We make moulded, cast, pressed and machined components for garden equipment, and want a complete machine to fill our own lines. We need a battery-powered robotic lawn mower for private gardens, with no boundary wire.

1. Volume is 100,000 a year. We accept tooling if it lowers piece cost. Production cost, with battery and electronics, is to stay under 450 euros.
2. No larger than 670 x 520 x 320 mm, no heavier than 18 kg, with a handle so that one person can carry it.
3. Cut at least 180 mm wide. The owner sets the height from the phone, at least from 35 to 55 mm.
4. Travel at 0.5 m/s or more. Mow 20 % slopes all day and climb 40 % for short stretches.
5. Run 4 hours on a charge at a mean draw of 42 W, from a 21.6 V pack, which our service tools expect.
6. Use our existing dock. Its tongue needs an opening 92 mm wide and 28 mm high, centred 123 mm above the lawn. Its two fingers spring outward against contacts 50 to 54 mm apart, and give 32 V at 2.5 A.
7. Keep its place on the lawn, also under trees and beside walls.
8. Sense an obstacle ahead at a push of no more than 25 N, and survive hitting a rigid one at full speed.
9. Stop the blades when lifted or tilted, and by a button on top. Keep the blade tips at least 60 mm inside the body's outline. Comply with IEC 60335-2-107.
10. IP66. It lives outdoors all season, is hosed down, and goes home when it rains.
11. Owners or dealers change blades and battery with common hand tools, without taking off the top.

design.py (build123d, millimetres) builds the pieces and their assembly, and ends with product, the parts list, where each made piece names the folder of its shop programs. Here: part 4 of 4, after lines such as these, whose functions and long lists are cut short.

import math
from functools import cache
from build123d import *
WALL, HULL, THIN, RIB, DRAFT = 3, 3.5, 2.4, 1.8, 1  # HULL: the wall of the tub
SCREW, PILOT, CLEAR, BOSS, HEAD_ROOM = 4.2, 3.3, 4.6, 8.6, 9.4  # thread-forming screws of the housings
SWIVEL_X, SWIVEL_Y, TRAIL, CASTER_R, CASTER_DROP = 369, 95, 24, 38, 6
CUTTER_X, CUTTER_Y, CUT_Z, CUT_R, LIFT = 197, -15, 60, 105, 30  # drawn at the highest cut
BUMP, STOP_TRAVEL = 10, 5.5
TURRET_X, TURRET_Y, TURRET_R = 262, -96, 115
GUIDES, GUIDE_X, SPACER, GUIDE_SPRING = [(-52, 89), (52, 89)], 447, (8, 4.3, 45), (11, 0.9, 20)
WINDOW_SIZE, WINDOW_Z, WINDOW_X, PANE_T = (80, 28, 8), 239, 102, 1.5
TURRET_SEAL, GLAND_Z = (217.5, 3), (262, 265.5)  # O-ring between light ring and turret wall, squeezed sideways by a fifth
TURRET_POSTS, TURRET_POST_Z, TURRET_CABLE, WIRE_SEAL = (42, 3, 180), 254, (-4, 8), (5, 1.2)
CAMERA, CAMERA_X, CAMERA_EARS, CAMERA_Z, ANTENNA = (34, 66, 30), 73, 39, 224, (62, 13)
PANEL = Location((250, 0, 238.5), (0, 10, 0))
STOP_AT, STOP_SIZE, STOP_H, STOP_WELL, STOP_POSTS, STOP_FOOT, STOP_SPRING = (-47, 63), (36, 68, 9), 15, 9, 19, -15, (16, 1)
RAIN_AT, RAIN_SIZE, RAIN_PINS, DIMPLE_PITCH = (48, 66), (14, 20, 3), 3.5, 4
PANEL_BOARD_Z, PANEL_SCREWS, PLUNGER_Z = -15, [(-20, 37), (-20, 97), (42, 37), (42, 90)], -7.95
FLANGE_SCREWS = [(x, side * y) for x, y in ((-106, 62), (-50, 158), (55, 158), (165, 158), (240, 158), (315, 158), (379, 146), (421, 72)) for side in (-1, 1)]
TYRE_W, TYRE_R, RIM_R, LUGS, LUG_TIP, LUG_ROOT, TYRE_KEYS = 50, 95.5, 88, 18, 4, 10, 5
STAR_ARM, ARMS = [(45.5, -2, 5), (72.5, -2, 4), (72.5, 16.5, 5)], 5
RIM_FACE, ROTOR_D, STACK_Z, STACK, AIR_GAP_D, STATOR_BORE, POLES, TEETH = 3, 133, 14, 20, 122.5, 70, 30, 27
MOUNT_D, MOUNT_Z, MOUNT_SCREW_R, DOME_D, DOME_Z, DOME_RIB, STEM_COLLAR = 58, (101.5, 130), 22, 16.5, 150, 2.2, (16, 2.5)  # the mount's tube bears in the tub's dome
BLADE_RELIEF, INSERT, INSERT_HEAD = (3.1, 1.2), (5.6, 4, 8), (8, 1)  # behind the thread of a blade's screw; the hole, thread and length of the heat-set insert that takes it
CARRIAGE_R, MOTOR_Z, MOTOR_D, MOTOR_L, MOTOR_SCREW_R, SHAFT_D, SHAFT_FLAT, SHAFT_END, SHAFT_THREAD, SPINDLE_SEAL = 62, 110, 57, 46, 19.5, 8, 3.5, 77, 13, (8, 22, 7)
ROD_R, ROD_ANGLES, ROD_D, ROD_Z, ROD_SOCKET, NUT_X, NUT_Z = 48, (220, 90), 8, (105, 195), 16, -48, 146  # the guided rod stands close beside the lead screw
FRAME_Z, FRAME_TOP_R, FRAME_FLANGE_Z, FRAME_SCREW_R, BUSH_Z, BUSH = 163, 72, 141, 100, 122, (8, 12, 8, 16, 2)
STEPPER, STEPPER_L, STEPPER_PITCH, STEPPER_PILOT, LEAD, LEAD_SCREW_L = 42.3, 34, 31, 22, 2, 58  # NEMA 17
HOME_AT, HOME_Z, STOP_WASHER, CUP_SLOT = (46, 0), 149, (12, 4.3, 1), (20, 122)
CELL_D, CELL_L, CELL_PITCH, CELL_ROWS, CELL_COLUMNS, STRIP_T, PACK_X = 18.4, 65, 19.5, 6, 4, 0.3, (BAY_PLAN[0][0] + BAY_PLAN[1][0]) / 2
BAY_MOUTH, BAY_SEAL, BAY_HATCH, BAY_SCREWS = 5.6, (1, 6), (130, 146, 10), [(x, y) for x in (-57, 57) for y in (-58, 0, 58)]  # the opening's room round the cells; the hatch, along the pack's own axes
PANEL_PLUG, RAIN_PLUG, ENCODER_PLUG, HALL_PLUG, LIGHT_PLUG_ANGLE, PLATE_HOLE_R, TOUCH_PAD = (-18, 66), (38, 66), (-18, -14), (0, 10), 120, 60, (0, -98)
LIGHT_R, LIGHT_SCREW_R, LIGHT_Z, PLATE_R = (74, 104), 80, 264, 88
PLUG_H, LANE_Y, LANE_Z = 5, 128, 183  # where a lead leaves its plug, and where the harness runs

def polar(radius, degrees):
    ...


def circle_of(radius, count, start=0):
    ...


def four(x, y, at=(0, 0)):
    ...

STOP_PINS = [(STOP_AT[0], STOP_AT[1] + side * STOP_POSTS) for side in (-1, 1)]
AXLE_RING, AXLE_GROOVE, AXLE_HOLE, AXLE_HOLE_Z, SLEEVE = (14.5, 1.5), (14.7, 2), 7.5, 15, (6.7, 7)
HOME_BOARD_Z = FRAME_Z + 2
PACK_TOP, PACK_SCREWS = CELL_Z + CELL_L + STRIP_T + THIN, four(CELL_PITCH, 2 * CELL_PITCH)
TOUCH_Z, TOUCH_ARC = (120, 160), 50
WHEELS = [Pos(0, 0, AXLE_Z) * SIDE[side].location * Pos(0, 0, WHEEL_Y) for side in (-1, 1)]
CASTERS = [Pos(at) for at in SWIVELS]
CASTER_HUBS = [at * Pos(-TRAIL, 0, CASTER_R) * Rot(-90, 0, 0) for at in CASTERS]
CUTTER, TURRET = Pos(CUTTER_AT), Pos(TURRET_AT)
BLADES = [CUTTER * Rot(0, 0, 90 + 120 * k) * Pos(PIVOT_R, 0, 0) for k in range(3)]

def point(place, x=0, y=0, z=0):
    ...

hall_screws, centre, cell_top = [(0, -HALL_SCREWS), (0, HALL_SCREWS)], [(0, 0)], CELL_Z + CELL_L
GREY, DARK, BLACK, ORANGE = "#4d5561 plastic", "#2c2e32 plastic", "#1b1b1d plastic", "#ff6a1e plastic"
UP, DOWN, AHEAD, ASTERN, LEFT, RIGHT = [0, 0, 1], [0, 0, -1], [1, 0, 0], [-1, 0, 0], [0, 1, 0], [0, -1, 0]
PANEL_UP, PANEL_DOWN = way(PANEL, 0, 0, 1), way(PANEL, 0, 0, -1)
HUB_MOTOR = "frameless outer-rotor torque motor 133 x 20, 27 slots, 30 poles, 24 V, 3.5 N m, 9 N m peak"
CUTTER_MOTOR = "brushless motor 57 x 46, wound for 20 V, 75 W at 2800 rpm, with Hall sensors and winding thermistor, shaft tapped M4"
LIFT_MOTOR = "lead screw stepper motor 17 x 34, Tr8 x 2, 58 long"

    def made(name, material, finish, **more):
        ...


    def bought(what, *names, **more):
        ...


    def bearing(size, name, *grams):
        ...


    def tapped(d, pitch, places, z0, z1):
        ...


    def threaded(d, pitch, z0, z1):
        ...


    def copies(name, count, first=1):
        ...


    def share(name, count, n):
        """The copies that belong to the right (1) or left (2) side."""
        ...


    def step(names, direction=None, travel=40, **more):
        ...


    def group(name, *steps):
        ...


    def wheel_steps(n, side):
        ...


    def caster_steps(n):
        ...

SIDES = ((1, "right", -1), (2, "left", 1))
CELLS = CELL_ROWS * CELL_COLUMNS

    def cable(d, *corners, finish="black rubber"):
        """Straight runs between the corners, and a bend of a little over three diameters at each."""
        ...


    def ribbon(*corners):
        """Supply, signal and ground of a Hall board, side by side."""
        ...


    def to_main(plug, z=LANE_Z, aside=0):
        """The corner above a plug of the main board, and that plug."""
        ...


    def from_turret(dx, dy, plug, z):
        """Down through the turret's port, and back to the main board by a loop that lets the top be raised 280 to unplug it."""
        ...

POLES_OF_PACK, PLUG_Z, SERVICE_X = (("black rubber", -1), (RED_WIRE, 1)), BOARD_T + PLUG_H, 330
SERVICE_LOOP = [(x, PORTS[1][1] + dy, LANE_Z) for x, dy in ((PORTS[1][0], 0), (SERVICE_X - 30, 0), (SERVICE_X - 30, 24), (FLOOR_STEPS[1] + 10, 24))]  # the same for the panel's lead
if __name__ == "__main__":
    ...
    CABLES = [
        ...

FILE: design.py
        cable(3, point(CUTTER, NUT_X - STEPPER / 2 + 6, 0, FRAME_Z + STEPPER_L - 5.5), point(CUTTER, NUT_X - STEPPER, 0, FRAME_Z + STEPPER_L - 5.5), *to_main("lift")),
        *ribbon(*(point(CUTTER, HOME_AT[0], HALL_PLUG[1], z) for z in (HOME_BOARD_Z + PLUG_Z, LANE_Z)), point(CUTTER, 0, 30, LANE_Z), point(CUTTER, NUT_X - STEPPER, 30, LANE_Z), *to_main("home")),
        cable(4, point(TURRET, CAMERA_X - CAMERA[0] / 2, 4, WINDOW_Z - 3), *from_turret(2, 4, "camera", LANE_Z + 3)),
        cable(2, point(TURRET, z=TURRET_POST_Z + THIN), point(TURRET, z=WINDOW_Z + 6), *from_turret(2, -4, "antenna", LANE_Z + 3)),
        cable(3, *(point(TURRET, *polar(r, LIGHT_PLUG_ANGLE), z) for r, z in ((LIGHT_SCREW_R, LIGHT_Z + 4), (PLATE_HOLE_R, LIGHT_Z + 4), (PLATE_HOLE_R, WINDOW_Z - 3))), *from_turret(-3, 0, "turret", LANE_Z - 1)),
        cable(1.2, point(TURRET, 0, WALL + 0.4 - TURRET_R, TOUCH_Z[1] - 2), point(TURRET, *TOUCH_PAD, TOUCH_Z[1] + 4), point(TURRET, *TOUCH_PAD, LIGHT_Z), finish="white rubber"),
        cable(3.5, *(point(PANEL, *PANEL_PLUG, PANEL_BOARD_Z - z) for z in (PLUG_H, 19)), *SERVICE_LOOP, *to_main("panel")),
        *[cable(1.2, *(point(PANEL, x, RAIN_AT[1] + side * y, z) for x, y, z in ((RAIN_AT[0], RAIN_PINS, -7.5), (RAIN_AT[0], RAIN_PINS, -11.5), (RAIN_PLUG[0] + 3, 1, -11.5))), finish="white rubber") for side in (-1, 1)],
    ]

    product = {
        "name": "Segway Navimow robotic lawn mower",
        "yearly": 100000,
        "pieces": {
            **made("Tub", "PP-GF30", BLACK), **made("Lid", "PP-GF30", DARK), **made("Gasket", "silicone", "#d8dce0 rubber"), **made("Hatch", "PP-GF30", BLACK), **made("Hatch seal", "foam", "black foam"),
            **made("Battery hatch", "PP-GF30", BLACK), **made("Battery seal", "foam", "black foam"), **made("Speaker seal", "foam", "black foam"), **made("Port seal", "foam", "black foam"), **made("Pack pad", "foam", "black foam"),
            **made("Shell", "ASA", GREY), **made("Handle grip", "ASA", DARK), **made("Rear cover", "ASA", GREY), **made("Bumper", "ASA", ORANGE), **made("Deck", "ASA", DARK), **made("Guard", "ASA", GREY), **made("Scraper", "PP", BLACK),
            **made("Panel", "PC", "#39404d plastic"), **made("Keypad", "silicone", "#59606c rubber"), **made("Rain insert", "ASA", BLACK), **made("Stop button", "ASA", "#d81e28 plastic"),
            **made("Panel cover", "PC", "#39404d plastic"), **made("Key frame", "PC", "#39404d plastic"),
            **made("Turret base", "ASA", ORANGE), **made("Turret ring", "ASA", ORANGE), **made("Window pane", "PC", "#14161c plastic"), **made("Light ring", "PC", "#6f7278 plastic"),
            **made("Turret lid", "ASA", "#d4d6d9 plastic"), **made("Turret cap", "ASA", DARK), **made("Antenna plate", "PC-ABS", "#8b8e93 plastic"),
            **made("Nose", "PA6-GF30", BLACK), **made("Contact", "phosphor bronze", "nickel"),
            **made("Stop spring", "stainless steel 304", "stainless steel"), **made("Bumper spring", "stainless steel 304", "stainless steel"),
            **made("Axle", "stainless steel 303", "stainless steel"), **made("Axle clamp", "structural steel S355", "zinc steel"), **made("Stator carrier", "aluminium A380", "aluminium"),
            **made("Motor cover", "aluminium A380", "#2c2e32 paint"), **made("Rim", "aluminium A380", "#55585e paint"), **made("Tyre", "rubber NR", "#ff6a1e rubber"), **made("Hub cap", "ASA", "#303032 plastic"),
            **made("Caster mount", "PA6-GF30", BLACK), **made("Caster stem", "stainless steel 304", "stainless steel"), **made("Stem collar", "stainless steel 304", "blackened steel"),
            **made("Caster half", "PP", DARK), **made("Caster tread", "rubber NR", "black rubber"),
            **made("Lift frame", "PA6-GF30", BLACK), **made("Carriage", "PA6-GF30", BLACK), **made("Guide rod", "stainless steel 303", "stainless steel"), **made("Bellows", "rubber EPDM", "black rubber"),
            **made("Shield", "PP", DARK), **made("Disc hub", "aluminium A380", "aluminium"), **made("Disc", "PA6-GF30", BLACK), **made("Blade", "stainless steel 420", "stainless steel"),
            **made("Blade screw", "stainless steel 304", "stainless steel"),
            **made("Cell tray", "PC-ABS V0", DARK), **made("Cell cover", "PC-ABS V0", DARK),
            **made("Link strip", "steel DC01", "nickel"), **made("End strip", "steel DC01", "nickel"),
            **made("Main board", "FR4", "green"), **made("Panel board", "FR4", "green"), **made("Hall board", "FR4", "green"), **made("Light board", "FR4", "green"), **made("Encoder board", "FR4", "green"),
            **bought("TAPPING 4.2x13", "Hatch screw", "Grip screw", "Tail screw", "Stop screw", "Nose screw", "Mount screw", "Frame screw", "Home screw", finish="stainless steel"),
            **bought("TAPPING 4.2x16", "Flange screw", "Bay screw", "Shield screw", "Clamp screw", finish="stainless steel"),
            **bought("TAPPING 4.2x38", "Cap screw", finish="stainless steel"), **bought("TAPPING 4.2x60", "Bumper screw", finish="stainless steel"),
            **bought("TAPPING 2.9x9.5", "Panel screw", "Camera screw", "Light screw", "Contact screw", "Nut screw", "Board screw", "Scraper screw", "Hall screw", "Modem screw", finish="stainless steel"),
            **bought("TAPPING 2.9x6.5", "Speaker screw", finish="stainless steel"),
            # All machine screws, the set screw and the blades' screws carry a locking patch, which their names leave out
            **bought("ISO7045 M4x10", "Stem screw", "Rod screw", "Disc screw", finish="stainless steel"), **bought("ISO7045 M4x12", "Cover screw", finish="stainless steel"),
            **bought("ISO7045 M4x16", "End screw", finish="stainless steel"), **bought("parallel key DIN 6885 A 3 x 3 x 10", "Axle key", material="steel C45", finish="steel", grams=0.7),
            **bought("ISO7045 M3x6", "Encoder screw", "Lift motor screw"), **bought("ISO4026 M4x6", "Set screw", finish="stainless steel"), **bought("ISO2338 2x10", "Rain pin", finish="stainless steel"),
            **bought("headed heat-set insert M4 x 8 for a 5.6 hole", "Blade insert", material="brass", finish="brass", grams=1.2, threads=tapped(4, 0.7, centre, 0, INSERT[2] + INSERT_HEAD[1])),
            # The screws that pass a wall of the sealed rooms carry an O-ring in a groove under the head, which is left undrawn
            **bought("sealing pan-head screw for plastics 4.2 x 13", "Shell screw", "Deck screw", "Turret screw", material="stainless steel 304", finish="stainless steel", grams=2.2, threads=threaded(SCREW, -1.89, 0, -13)),
            **bought("sealing pan-head screw for plastics 4.2 x 16", "Turret lid screw", "Pack screw", material="stainless steel 304", finish="stainless steel", grams=2.4, threads=threaded(SCREW, -1.89, 0, -16)),
            **bought("sealing pan-head screw M4 x 10", "Motor screw", material="stainless steel 304", finish="stainless steel", grams=2, threads=threaded(4, 0.7, 0, -10)),
            **bought("large washer ISO 7093 M4", "Caster washer", "Rod washer", material="stainless steel 304", finish="stainless steel", grams=0.8),
            **bought("spacer sleeve 8 x 4.3 x 45", "Bumper guide", material="stainless steel 304", finish="stainless steel", grams=13),
            **bought("spacer sleeve 11 x 8.2 x 20", "Caster spacer", material="aluminium", finish="aluminium", grams=2.3),
            **bought("hollow rubber buffer 18 x 6 x 28, 60 Shore A", "Bumper buffer", material="rubber", finish="black rubber", grams=7.3),
            **bought("low-profile boot clamp 128 x 5 x 0.6", "Bellows band", material="stainless steel 304", finish="stainless steel", grams=10),
            **bought("NdFeB ring magnet 12 x 4.4 x 3, epoxy coated", "Stop magnet", "Caster magnet", "Home magnet", material="NdFeB", finish="nickel", grams=2.2),
            **bought("NdFeB ring magnet 20 x 4.4 x 5, epoxy coated", "Bumper magnet", material="NdFeB", finish="nickel", grams=11),
            **bought("flanged sintered bush 8 x 12 x 8, flange 16 x 2", "Caster bush", "Lift bush", material="sintered bronze SINT-A50, oil-soaked", finish="bronze, brass-coloured", grams=4.5),
            **bought("sintered bush 8 x 11 x 8", "Lower bush", material="sintered bronze SINT-A50, oil-soaked", finish="bronze, brass-coloured", grams=2.4),
            **bearing("6003-2RS", "Cover bearing", 11, 28), **bearing("6002-2RS", "Rim bearing", 8, 22), **bearing("608-2RS", "Caster bearing", 3.5, 8.5),
            **bought("rotary shaft seal 17 x 30 x 7, type A, nbr", "Wheel seal", material="rubber", finish="black rubber", grams=7.4),
            **bought("rotary shaft seal 8 x 22 x 7, type A, nbr", "Spindle seal", material="rubber", finish="black rubber", grams=5),
            **bought(f"ORING {ROTOR_D}x2", "Cover seal"), **bought("ORING {}x{}".format(*AXLE_RING), "Axle seal"), **bought("ORING {}x{}".format(*TURRET_SEAL), "Turret seal"),
            **bought("harness grommet 12 x 8, sealed round its leads", "Nose grommet", material="rubber", finish="black rubber", grams=1),
            **bought("single-wire sealing grommet 5 x 1.2", "Wire grommet", material="rubber", finish="black rubber", grams=0.2),
            **bought("open grommet 10 x 7", "Lead grommet", material="rubber", finish="black rubber", grams=0.5),
            **bought("insulating sleeve 7.5 x 6.7 x 7", "Lead sleeve", material="PA6", finish="white plastic", grams=0.1),
            **bought("weldable vent 40, ePTFE membrane on a PP ring, IP67", "Vent", material="PP", finish=BLACK, grams=0.7),
            **bought(HUB_MOTOR, "Stator", material="laminated steel", finish="#7f97a3 paint", grams=695), **bought(HUB_MOTOR, "Stator winding", material="copper", finish="copper", grams=420),
            **bought(HUB_MOTOR, "Magnet ring", material="steel and NdFeB", finish="nickel", grams=295),
            **bought("magnetic encoder ring 49 x 42 x 3, ten poles", "Encoder ring", material="NdFeB", finish="nickel", grams=11),
            **bought(CUTTER_MOTOR, "Cutter motor", material="aluminium and laminated steel", finish="black paint", grams=530, threads=tapped(4, 0.7, circle_of(MOTOR_SCREW_R, 4, 45), 0, 8)),
            **bought(CUTTER_MOTOR, "Cutter shaft", material="stainless steel 420", finish="stainless steel", grams=20, threads=tapped(4, 0.7, centre, SHAFT_END - MOTOR_Z, SHAFT_END - MOTOR_Z + SHAFT_THREAD)),
            **bought(LIFT_MOTOR, "Lift motor", material="aluminium and laminated steel", finish="black paint", grams=214, threads=tapped(3, 0.5, four(STEPPER_PITCH / 2, STEPPER_PITCH / 2), 0, 4.5)),
            **bought(LIFT_MOTOR, "Lead screw", material="stainless steel 304", finish="rolled steel", grams=22, threads=threaded(8, LEAD, -3, -LEAD_SCREW_L)),
            **bought(LIFT_MOTOR, "Lead nut", material="brass", finish="brass", grams=14, threads=tapped(8, LEAD, [(0, 0)], -10, 5)),
            **bought("lithium-ion cell 18650, 3.6 V 2.6 Ah, steel can for spot welding", "Cell", material="steel DC01", finish="#3f6fd8 paint", grams=46),
            **bought("potted 6S lithium-ion protection board (BMS) 25.2 V 20 A with balancer, thermistor input, charger for 32 V 2.5 A and keyed sockets", "Protection board", material="FR4", finish="green", grams=24),
            **bought("NTC thermistor 10k, epoxy bead 3 x 8 with two insulated leads", "Pack thermistor", material="epoxy", finish=BLACK, grams=0.1),
            **bought("waterproof loudspeaker 40 with two ears, 8 ohm, 1 W", "Speaker", material="steel and polyester film", finish="black", grams=14),
            **bought("4G modem module 5 V 2 W with antenna", "Modem", material="FR4", finish="green", grams=14),
            **bought("multi-band GNSS patch antenna 62 x 13, active 3.3 V", "Antenna", material="ceramic", finish="#c9bfa8 plastic", grams=70),
            **bought("camera and solid-state lidar module 12 V 5 W", "Camera", material="aluminium", finish="black paint", grams=110),
            **bought("self-adhesive copper foil electrode 100 x 40", "Touch foil", material="copper", finish="copper", grams=3),
        },
        "bodies": {
            "chassis": ["Tub-1"],
            **{f"{name} wheel": [f"{piece}-{n}" for piece in ("Rim", "Tyre", "Hub cap", "Motor cover", "Magnet ring", "Cover seal", "Wheel seal", "Encoder ring", "Cover bearing outer", "Rim bearing outer")]
               + share("Cover screw", ARMS, n) + share("Cap screw", ARMS, n) for n, name, _ in SIDES},
            **{f"{name} swivel": [f"{piece}-{n}" for piece in ("Caster stem", "Stem collar", "Caster magnet", "Caster washer", "Caster spacer", "Stem screw")] + [f"Stem collar-{n + 2}", f"Stem screw-{n + 2}"]
               + share("Caster bearing inner", 2, n) for n, name, _ in SIDES},
            **{f"{name} caster": [f"Caster tread-{n}", *share("Caster half", 2, n), *share("Caster bearing outer", 2, n)] for n, name, _ in SIDES},
            "carriage": ["Carriage-1", "Cutter motor-1", "Spindle seal-1", "Shield-1", "Bellows-1", "Bellows band-1", "Lead nut-1", "Home magnet-1", "Home screw-1", *copies("Guide rod", 2), *copies("Rod washer", 2), *copies("Rod screw", 2),
                         *copies("Nut screw", 2), *copies("Motor screw", 4), *copies("Shield screw", 4)],
            "lead screw": ["Lead screw-1"],
            "disc": ["Cutter shaft-1", "Disc hub-1", "Set screw-1", "End screw-1", "Disc-1", *copies("Disc screw", 3), *copies("Blade insert", 3), *copies("Blade screw", 3)],
            **{f"blade {n}": [f"Blade-{n}"] for n in (1, 2, 3)},
            "bumper": ["Bumper-1", *copies("Bumper guide", 2), *copies("Bumper magnet", 2), *copies("Bumper screw", 2)],
            "stop button": ["Stop button-1", *copies("Stop magnet", 2), *copies("Stop screw", 2)],
        },
        # The wheel bearings' inner rings stand still, and slide onto the axle. A lead sleeve is potted together with its leads
        # "press": the blades' inserts are sunk in hot. "crimp": the collars are swaged. "weld": by ultrasound at the caster halves, the pack's case, the panel and the vent, whose ridges are undrawn, and by spots at the cells
        "joins": [
            *[[f"{a}-{n}", f"{b}-{n}", how] for n in (1, 2) for a, b, how in (
                ("Stator carrier", "Axle", "press"), ("Lead grommet", "Stator carrier", "snap"), ("Stator", "Stator carrier", "glue"), ("Magnet ring", "Rim", "glue"), ("Encoder ring", "Motor cover", "glue"), ("Wheel seal", "Motor cover", "press"),
                ("Lead sleeve", "Axle", "glue"), ("Cover bearing outer", "Motor cover", "press"), ("Rim bearing outer", "Rim", "press"))],
            *[[f"Stem collar-{k}", f"Caster stem-{2 - k % 2}", "crimp"] for k in (1, 2, 3, 4)],
            *[[f"Caster bush-{k}", f"Caster mount-{2 - k % 2}", "press"] for k in (1, 2, 3, 4)], ["Lift bush-1", "Lift frame-1", "press"], ["Lower bush-1", "Lift frame-1", "press"],
            *[[f"Caster bearing outer-{k}", f"Caster half-{k}", "press"] for k in (1, 2, 3, 4)], *[[buffer, "Nose-1", "press"] for buffer in copies("Bumper buffer", 2)],
            ["Key frame-1", "Panel-1", "weld"], ["Panel cover-1", "Panel-1", "weld"], ["Cell cover-1", "Cell tray-1", "weld"],
            *[[*share("Caster half", 2, n), "weld"] for n in (1, 2)], *[[rod, "Carriage-1", "press"] for rod in copies("Guide rod", 2)], *[[insert, "Disc-1", "press"] for insert in copies("Blade insert", 3)],
            *[[rain_pin, "Rain insert-1", "glue"] for rain_pin in copies("Rain pin", 2)], ["Spindle seal-1", "Carriage-1", "press"], ["Bellows band-1", "Bellows-1", "clamp"], ["Vent-1", "Tub-1", "weld"],
            ["Nose grommet-1", "Tub-1", "snap"], ["Wire grommet-1", "Turret base-1", "snap"],
            *[[f"{a}-1", f"{b}-1", "glue"] for a, b in (("Panel", "Deck"), ("Rain insert", "Panel"), ("Window pane", "Turret ring"), ("Turret cap", "Turret lid"), ("Guard", "Turret base"),
                                                        ("Turret ring", "Turret base"), ("Light ring", "Turret lid"), ("Touch foil", "Turret base"), ("Antenna", "Antenna plate"), ("Protection board", "Cell cover"),
                                                        ("Pack pad", "Cell tray"), ("Speaker seal", "Speaker"))],
            *[[cell, f"Link strip-{k + 1}", "weld"] for k in range(CELL_ROWS - 1) for cell in copies("Cell", 2 * CELL_COLUMNS, k * CELL_COLUMNS + 1)],
            *[[cell, f"End strip-{n}", "weld"] for n, first in ((1, 1), (2, CELLS - CELL_COLUMNS + 1)) for cell in copies("Cell", CELL_COLUMNS, first)],
            *[["Pack thermistor-1", f"Cell-{CELLS // 2 + k}", "glue"] for k in (0, CELL_COLUMNS)],
        ],
        "joints": [
            *[{"name": f"{name} wheel", "type": "hinge", "on": "chassis", "moves": f"{name} wheel", "at": point(WHEELS[n - 1], z=TYRE_W / 2), "axis": LEFT} for n, name, _ in SIDES],
            *[{"name": f"{name} swivel", "type": "turn-slide", "on": "chassis", "moves": f"{name} swivel", "at": point(CASTERS[n - 1], z=MOUNT_Z[0]), "axis": UP, "range": {"slide": [-CASTER_DROP, 0]}, "holds_by": "load", "lifted": True} for n, name, _ in SIDES],
            *[{"name": f"{name} caster", "type": "hinge", "on": f"{name} swivel", "moves": f"{name} caster", "at": point(CASTER_HUBS[n - 1]), "axis": LEFT} for n, name, _ in SIDES],
            {"name": "lift", "type": "slide", "on": "chassis", "moves": "carriage", "at": point(CUTTER, z=BUSH_Z), "axis": UP, "range": [-LIFT, 0]},
            {"name": "lead screw", "type": "hinge", "on": "chassis", "moves": "lead screw", "at": point(CUTTER, NUT_X, 0, FRAME_Z), "axis": UP},
            {"name": "spindle", "type": "hinge", "on": "carriage", "moves": "disc", "at": point(CUTTER, z=MOTOR_Z), "axis": UP},
            *[{"name": f"blade {n}", "type": "hinge", "on": "disc", "moves": f"blade {n}", "at": point(at, z=CUT_Z), "axis": UP} for n, at in enumerate(BLADES, 1)],
            # The bumper also swings by two degrees when only one corner is struck
            {"name": "bumper", "type": "slide", "on": "chassis", "moves": "bumper", "at": [GUIDE_X, 0, GUIDES[0][1]], "axis": ASTERN, "range": [0, BUMP]},
            {"name": "stop", "type": "slide", "on": "chassis", "moves": "stop button", "at": point(PANEL, *STOP_AT), "axis": PANEL_DOWN, "range": [0, STOP_TRAVEL]},
        ],
        "stops": [{"joint": joint, "at": at, "between": list(pair)} for joint, at, *pair in (
            ("lift", 0, "Carriage-1", "Lift frame-1"), ("lift", -LIFT, "Rod washer-1", "Lift bush-1"), ("bumper", 0, "Bumper magnet-1", "Nose-1"), ("bumper", BUMP, "Bumper-1", "Nose-1"),
            ("stop", 0, "Stop magnet-1", "Panel-1"), ("stop", STOP_TRAVEL, "Stop button-1", "Panel-1"),
            *[(f"{name} swivel.slide", at, f"{piece}-{n}", f"Caster bush-{n + upper}") for n, name, _ in SIDES for at, piece, upper in ((0, "Stem collar", 0), (-CASTER_DROP, "Caster magnet", 2))])],
        "couples": [{"follows": "lead screw", "drive": "lift", "ratio": -360 / LEAD, "between": ["Lead screw-1", "Lead nut-1"], "unit": True}],
        "drives": [
            *[{"joint": f"{name} wheel", "by": [f"Stator-{n}", f"Magnet ring-{n}"], "rated": 3.5, "peak": 9, "speed": 324} for n, name, _ in SIDES],
            {"joint": "spindle", "by": ["Cutter motor-1", "Cutter shaft-1"], "rated": 0.25, "peak": 0.5, "speed": 16800},
            {"joint": "lift", "by": ["Lift motor-1", "Lead screw-1"], "rated": 80, "peak": 120, "speed": 5},
        ],
        "tools": [{"on": "Disc-1", "at": point(CUTTER, z=CUT_Z), "payload_kg": 0}],
        "springs": [
            *[{"copy": f"Bumper spring-{n}", "from": ["chassis", [GUIDE_X - GUIDE_SPRING[2], y, z]], "to": ["bumper", [GUIDE_X, y, z]]} for n, (y, z) in enumerate(GUIDES, 1)],
            *[{"copy": f"Stop spring-{n}", "from": ["chassis", point(PANEL, *at, -STOP_WELL)], "to": ["stop button", point(PANEL, *at, STOP_H - THIN)]} for n, at in enumerate(STOP_PINS, 1)],
        ],
        "bends": [[buffer, "Bumper-1"] for buffer in copies("Bumper buffer", 2)],
        "slings": [["Bellows-1", "chassis", "carriage"]],  # a rubber bellows, clamped at both ends, which is still folded at the lowest cut and stops nothing
        "rolls": {"along": AHEAD, "wheels": [[f"{name} {joint}", f"{piece}-{n}"] for n, name, _ in SIDES for joint, piece in (("wheel", "Tyre"), ("caster", "Caster tread"))]},
        # Rails: 21.6 V, 10 A fused, from the 6S4P pack (10.4 Ah) through its protection board; 32 V, 2.5 A from the dock's contacts to the charger on that board. All its outer leads plug in.
        # 12 V 2 A (camera, relay), 5 V 3 A (modem, lights, speaker, the cutter's Hall sensors) and 3.3 V 1 A (controller, receiver, sensors) from converters on the main board.
        # The panel's middle key switches these converters on, and a long press has the controller switch them off; the mower is shipped and stored so.
        # The motor rail is the pack behind a relay, which drops when either sensor under the stop button loses its magnet; the controller then keeps it off until a key is pressed.
        # A resistor charges that rail before the relay closes, a chopper takes the braking energy, and the controller reads the rail to find a welded contact. It keeps the three bridges together under 8 A.
        # Wheel motors: a three-phase bridge each, 7 A peak, by "motor" wires through the axles; their 14-bit encoders by "encoder" leads beside these.
        # They brake electrically, and after a stop they hold on a slope with the 25 W at most that this resistor passes.
        # Cutter motor: a third bridge by "cutter", behind a switch of its own that the stop sensors open too; its Hall sensors and thermistor, by which it is slowed when hot, by "cutter sensors".
        # Lift: a stepper driver, 1 A, by "lift"; its home sensor by "home".
        # Lift-off and bump sensors: analogue inputs by "caster" and "bumper". Stop button, keys, display and rain pins: panel board, by "panel".
        # Light ring and touch foil: light board, by "turret". Antenna: receiver, by "antenna"; its corrections come by Wi-Fi or 4G. Camera, modem and speaker: by the plugs of their names. No fan.
        # The protection board reads the pack's thermistor, stops the charge by it, and reports it by "battery data".
        "cables": CABLES,
        "order": [
            step("Tub-1"), step("Vent-1", UP, 65), step("Nose grommet-1", AHEAD, 20),
            group("speaker", step("Speaker-1"), step("Speaker seal-1", DOWN, 10)), step("@speaker", UP, 45), step(copies("Speaker screw", 2), UP, 40),
            *caster_steps(1), *caster_steps(2),
            group("hatch", step("Hatch-1"), step("Hatch seal-1", UP, 10), step("Modem-1", UP, 10), step(copies("Modem screw", 2), UP, 10)), step("@hatch", DOWN, 15), step(copies("Hatch screw", 4), DOWN, 20),
            step(copies("Hall board", 4), UP, 60), step(copies("Hall screw", 8), UP, 15),

            group("nose", step("Nose-1"), step(copies("Contact", 2), AHEAD, 25), step(copies("Contact screw", 2), AHEAD, 25), step(copies("Bumper buffer", 2) + copies("Bumper spring", 2), AHEAD, 25), step(copies("Bumper guide", 2), AHEAD, 45),
                  step("Bumper-1", AHEAD, 130), step(copies("Bumper magnet", 2), ASTERN, 10), step(copies("Bumper screw", 2), ASTERN, 55)),
            step("@nose", AHEAD, 110), step(copies("Nose screw", 4), AHEAD, 20),
            group("lift", step("Lift frame-1"), step("Lower bush-1", UP, 35), step("Lift bush-1", UP, 15), step(["Lift motor-1", "Lead screw-1"], UP, 65), step(copies("Lift motor screw", 4), DOWN, 35),
                  step("Hall board-5", UP, 10), step(copies("Hall screw", 2, 9), UP, 15)),
            group("cutter", step("Carriage-1"), step("Spindle seal-1", UP, 65), step(["Cutter motor-1", "Cutter shaft-1"], UP, 90), step(copies("Motor screw", 4), DOWN, 20),
                  step("Disc hub-1", DOWN, 25), step("End screw-1", DOWN, 25), step("Set screw-1", AHEAD, 65), step(copies("Guide rod", 2), UP, 25),
                  step("Bellows-1", DOWN, 70), step("Bellows band-1", DOWN, 45),
                  step("Home magnet-1", UP, 15), step("Home screw-1", UP, 20), step("Lead nut-1", UP, 25), step(copies("Nut screw", 2), UP, 20),
                  step("@lift", UP, 95), step(copies("Rod washer", 2), UP, 10), step(copies("Rod screw", 2), UP, 15)),
            step("@cutter", UP, 110), step(copies("Frame screw", 6), UP, 20),
            *wheel_steps(1, -1), *wheel_steps(2, 1),
            step("Main board-1", UP, 20), step(copies("Board screw", 4), UP, 15), step("Gasket-1", UP, 10),
            group("panel", step("Panel-1"), step("Keypad-1", PANEL_DOWN, 25), step("Key frame-1", PANEL_DOWN, 20), step("Rain insert-1", PANEL_DOWN, 25), step(copies("Rain pin", 2), PANEL_UP, 15),
                  step("Panel board-1", PANEL_DOWN, 10), step(copies("Panel screw", 4), PANEL_DOWN, 15), step("Panel cover-1", PANEL_DOWN, 10),
                  step(copies("Stop spring", 2), PANEL_UP, 25), step("Stop button-1", PANEL_UP), step(copies("Stop magnet", 2), PANEL_DOWN, 10), step(copies("Stop screw", 2), PANEL_DOWN, 20)),
            group("shell", step("Shell-1"), step("Handle grip-1", DOWN, 30), step(copies("Grip screw", 2), DOWN, 25)),
            group("turret", step("Turret base-1"), step("Wire grommet-1", UP, 15), step("Touch foil-1", LEFT, 20), step("Camera-1", UP), step(copies("Camera screw", 2), UP, 15)),
            group("antenna", step("Antenna plate-1"), step("Antenna-1", UP, 15), step("Light board-1", UP, 15), step(copies("Light screw", 6), UP, 15)),
            group("turret lid", step("Turret lid-1"), step("Light ring-1", DOWN, 25), step("Turret seal-1", DOWN, 15)),
            group("top", step("Lid-1"), step(copies("Port seal", 2), UP, 15), step("@turret", UP, 160), step(copies("Turret screw", 3), UP, 20), step("Turret ring-1", UP, 50), step("Window pane-1", AHEAD, 20),
                  step("@antenna", UP, 20), step("@turret lid", UP, 25), step(copies("Turret lid screw", 3), UP, 45), step("Turret cap-1", UP, 10),
                  step("Deck-1", UP, 90), step(copies("Deck screw", 4), DOWN, 60), step("@panel", PANEL_UP, 40), step("@shell", UP, 230), step(copies("Shell screw", 6), DOWN, 75), step("Guard-1", RIGHT, 20)),
            step("@top", UP, 170), step(copies("Flange screw", len(FLANGE_SCREWS)), DOWN, 20),
            group("tail", step("Rear cover-1"), step(copies("Scraper", 2), AHEAD, 20), step(copies("Scraper screw", 4), AHEAD, 15)), step("@tail", ASTERN, 130), step(copies("Tail screw", 4), ASTERN, 35),
            group("pack", step("Cell tray-1"), step([f"Link strip-{k}" for k in (1, 3, 5)], UP, 40), step(copies("Cell", CELLS), UP, 40),
                  step(["Link strip-2", "Link strip-4", *copies("End strip", 2)], UP, 10), step("Pack thermistor-1", UP), step("Cell cover-1", UP, 40), step("Protection board-1", UP, 10), step("Pack pad-1", DOWN, 10)),
            group("battery", step("Battery hatch-1"), step("Battery seal-1", UP, 15), step("@pack", UP, 15), step(copies("Pack screw", len(PACK_SCREWS)), DOWN, 20)),
            step("@battery", DOWN, 95), step(copies("Bay screw", len(BAY_SCREWS)), DOWN, 20),
            step("Shield-1", DOWN, 45), step(copies("Shield screw", 4), DOWN, 20),
            group("disc", step("Disc-1"), step(copies("Blade insert", 3), UP, 15), step(copies("Blade", 3), DOWN, 10), step(copies("Blade screw", 3), DOWN, 15)),
            step("@disc", DOWN, 25), step(copies("Disc screw", 3), DOWN, 25),
        ],
        "show": [
            {"move": {"lift": -LIFT}, "seconds": 1},
            {"move": {"spindle": 720}, "seconds": 0.8},
            {"move": {"roll": 700, "spindle": 3600}, "seconds": 2.2, "steady": True},
            {"move": {"bumper": BUMP, "spindle": 3960}, "seconds": 0.3},
            {"move": {"bumper": 0, "right swivel.turn": 180, "left swivel.turn": 180, "spindle": 4680}, "seconds": 0.6},
            {"move": {"roll": 400, "spindle": 5760}, "seconds": 1, "steady": True},
            {"move": {"stop": STOP_TRAVEL, "lift": 0}, "seconds": 0.8},
        ],
        "spec": {"size": [603, 468, 285], "grams": 16300, "volts": 21.6, "watts": 42, "ip": 66, "run_hours": 4},
    }
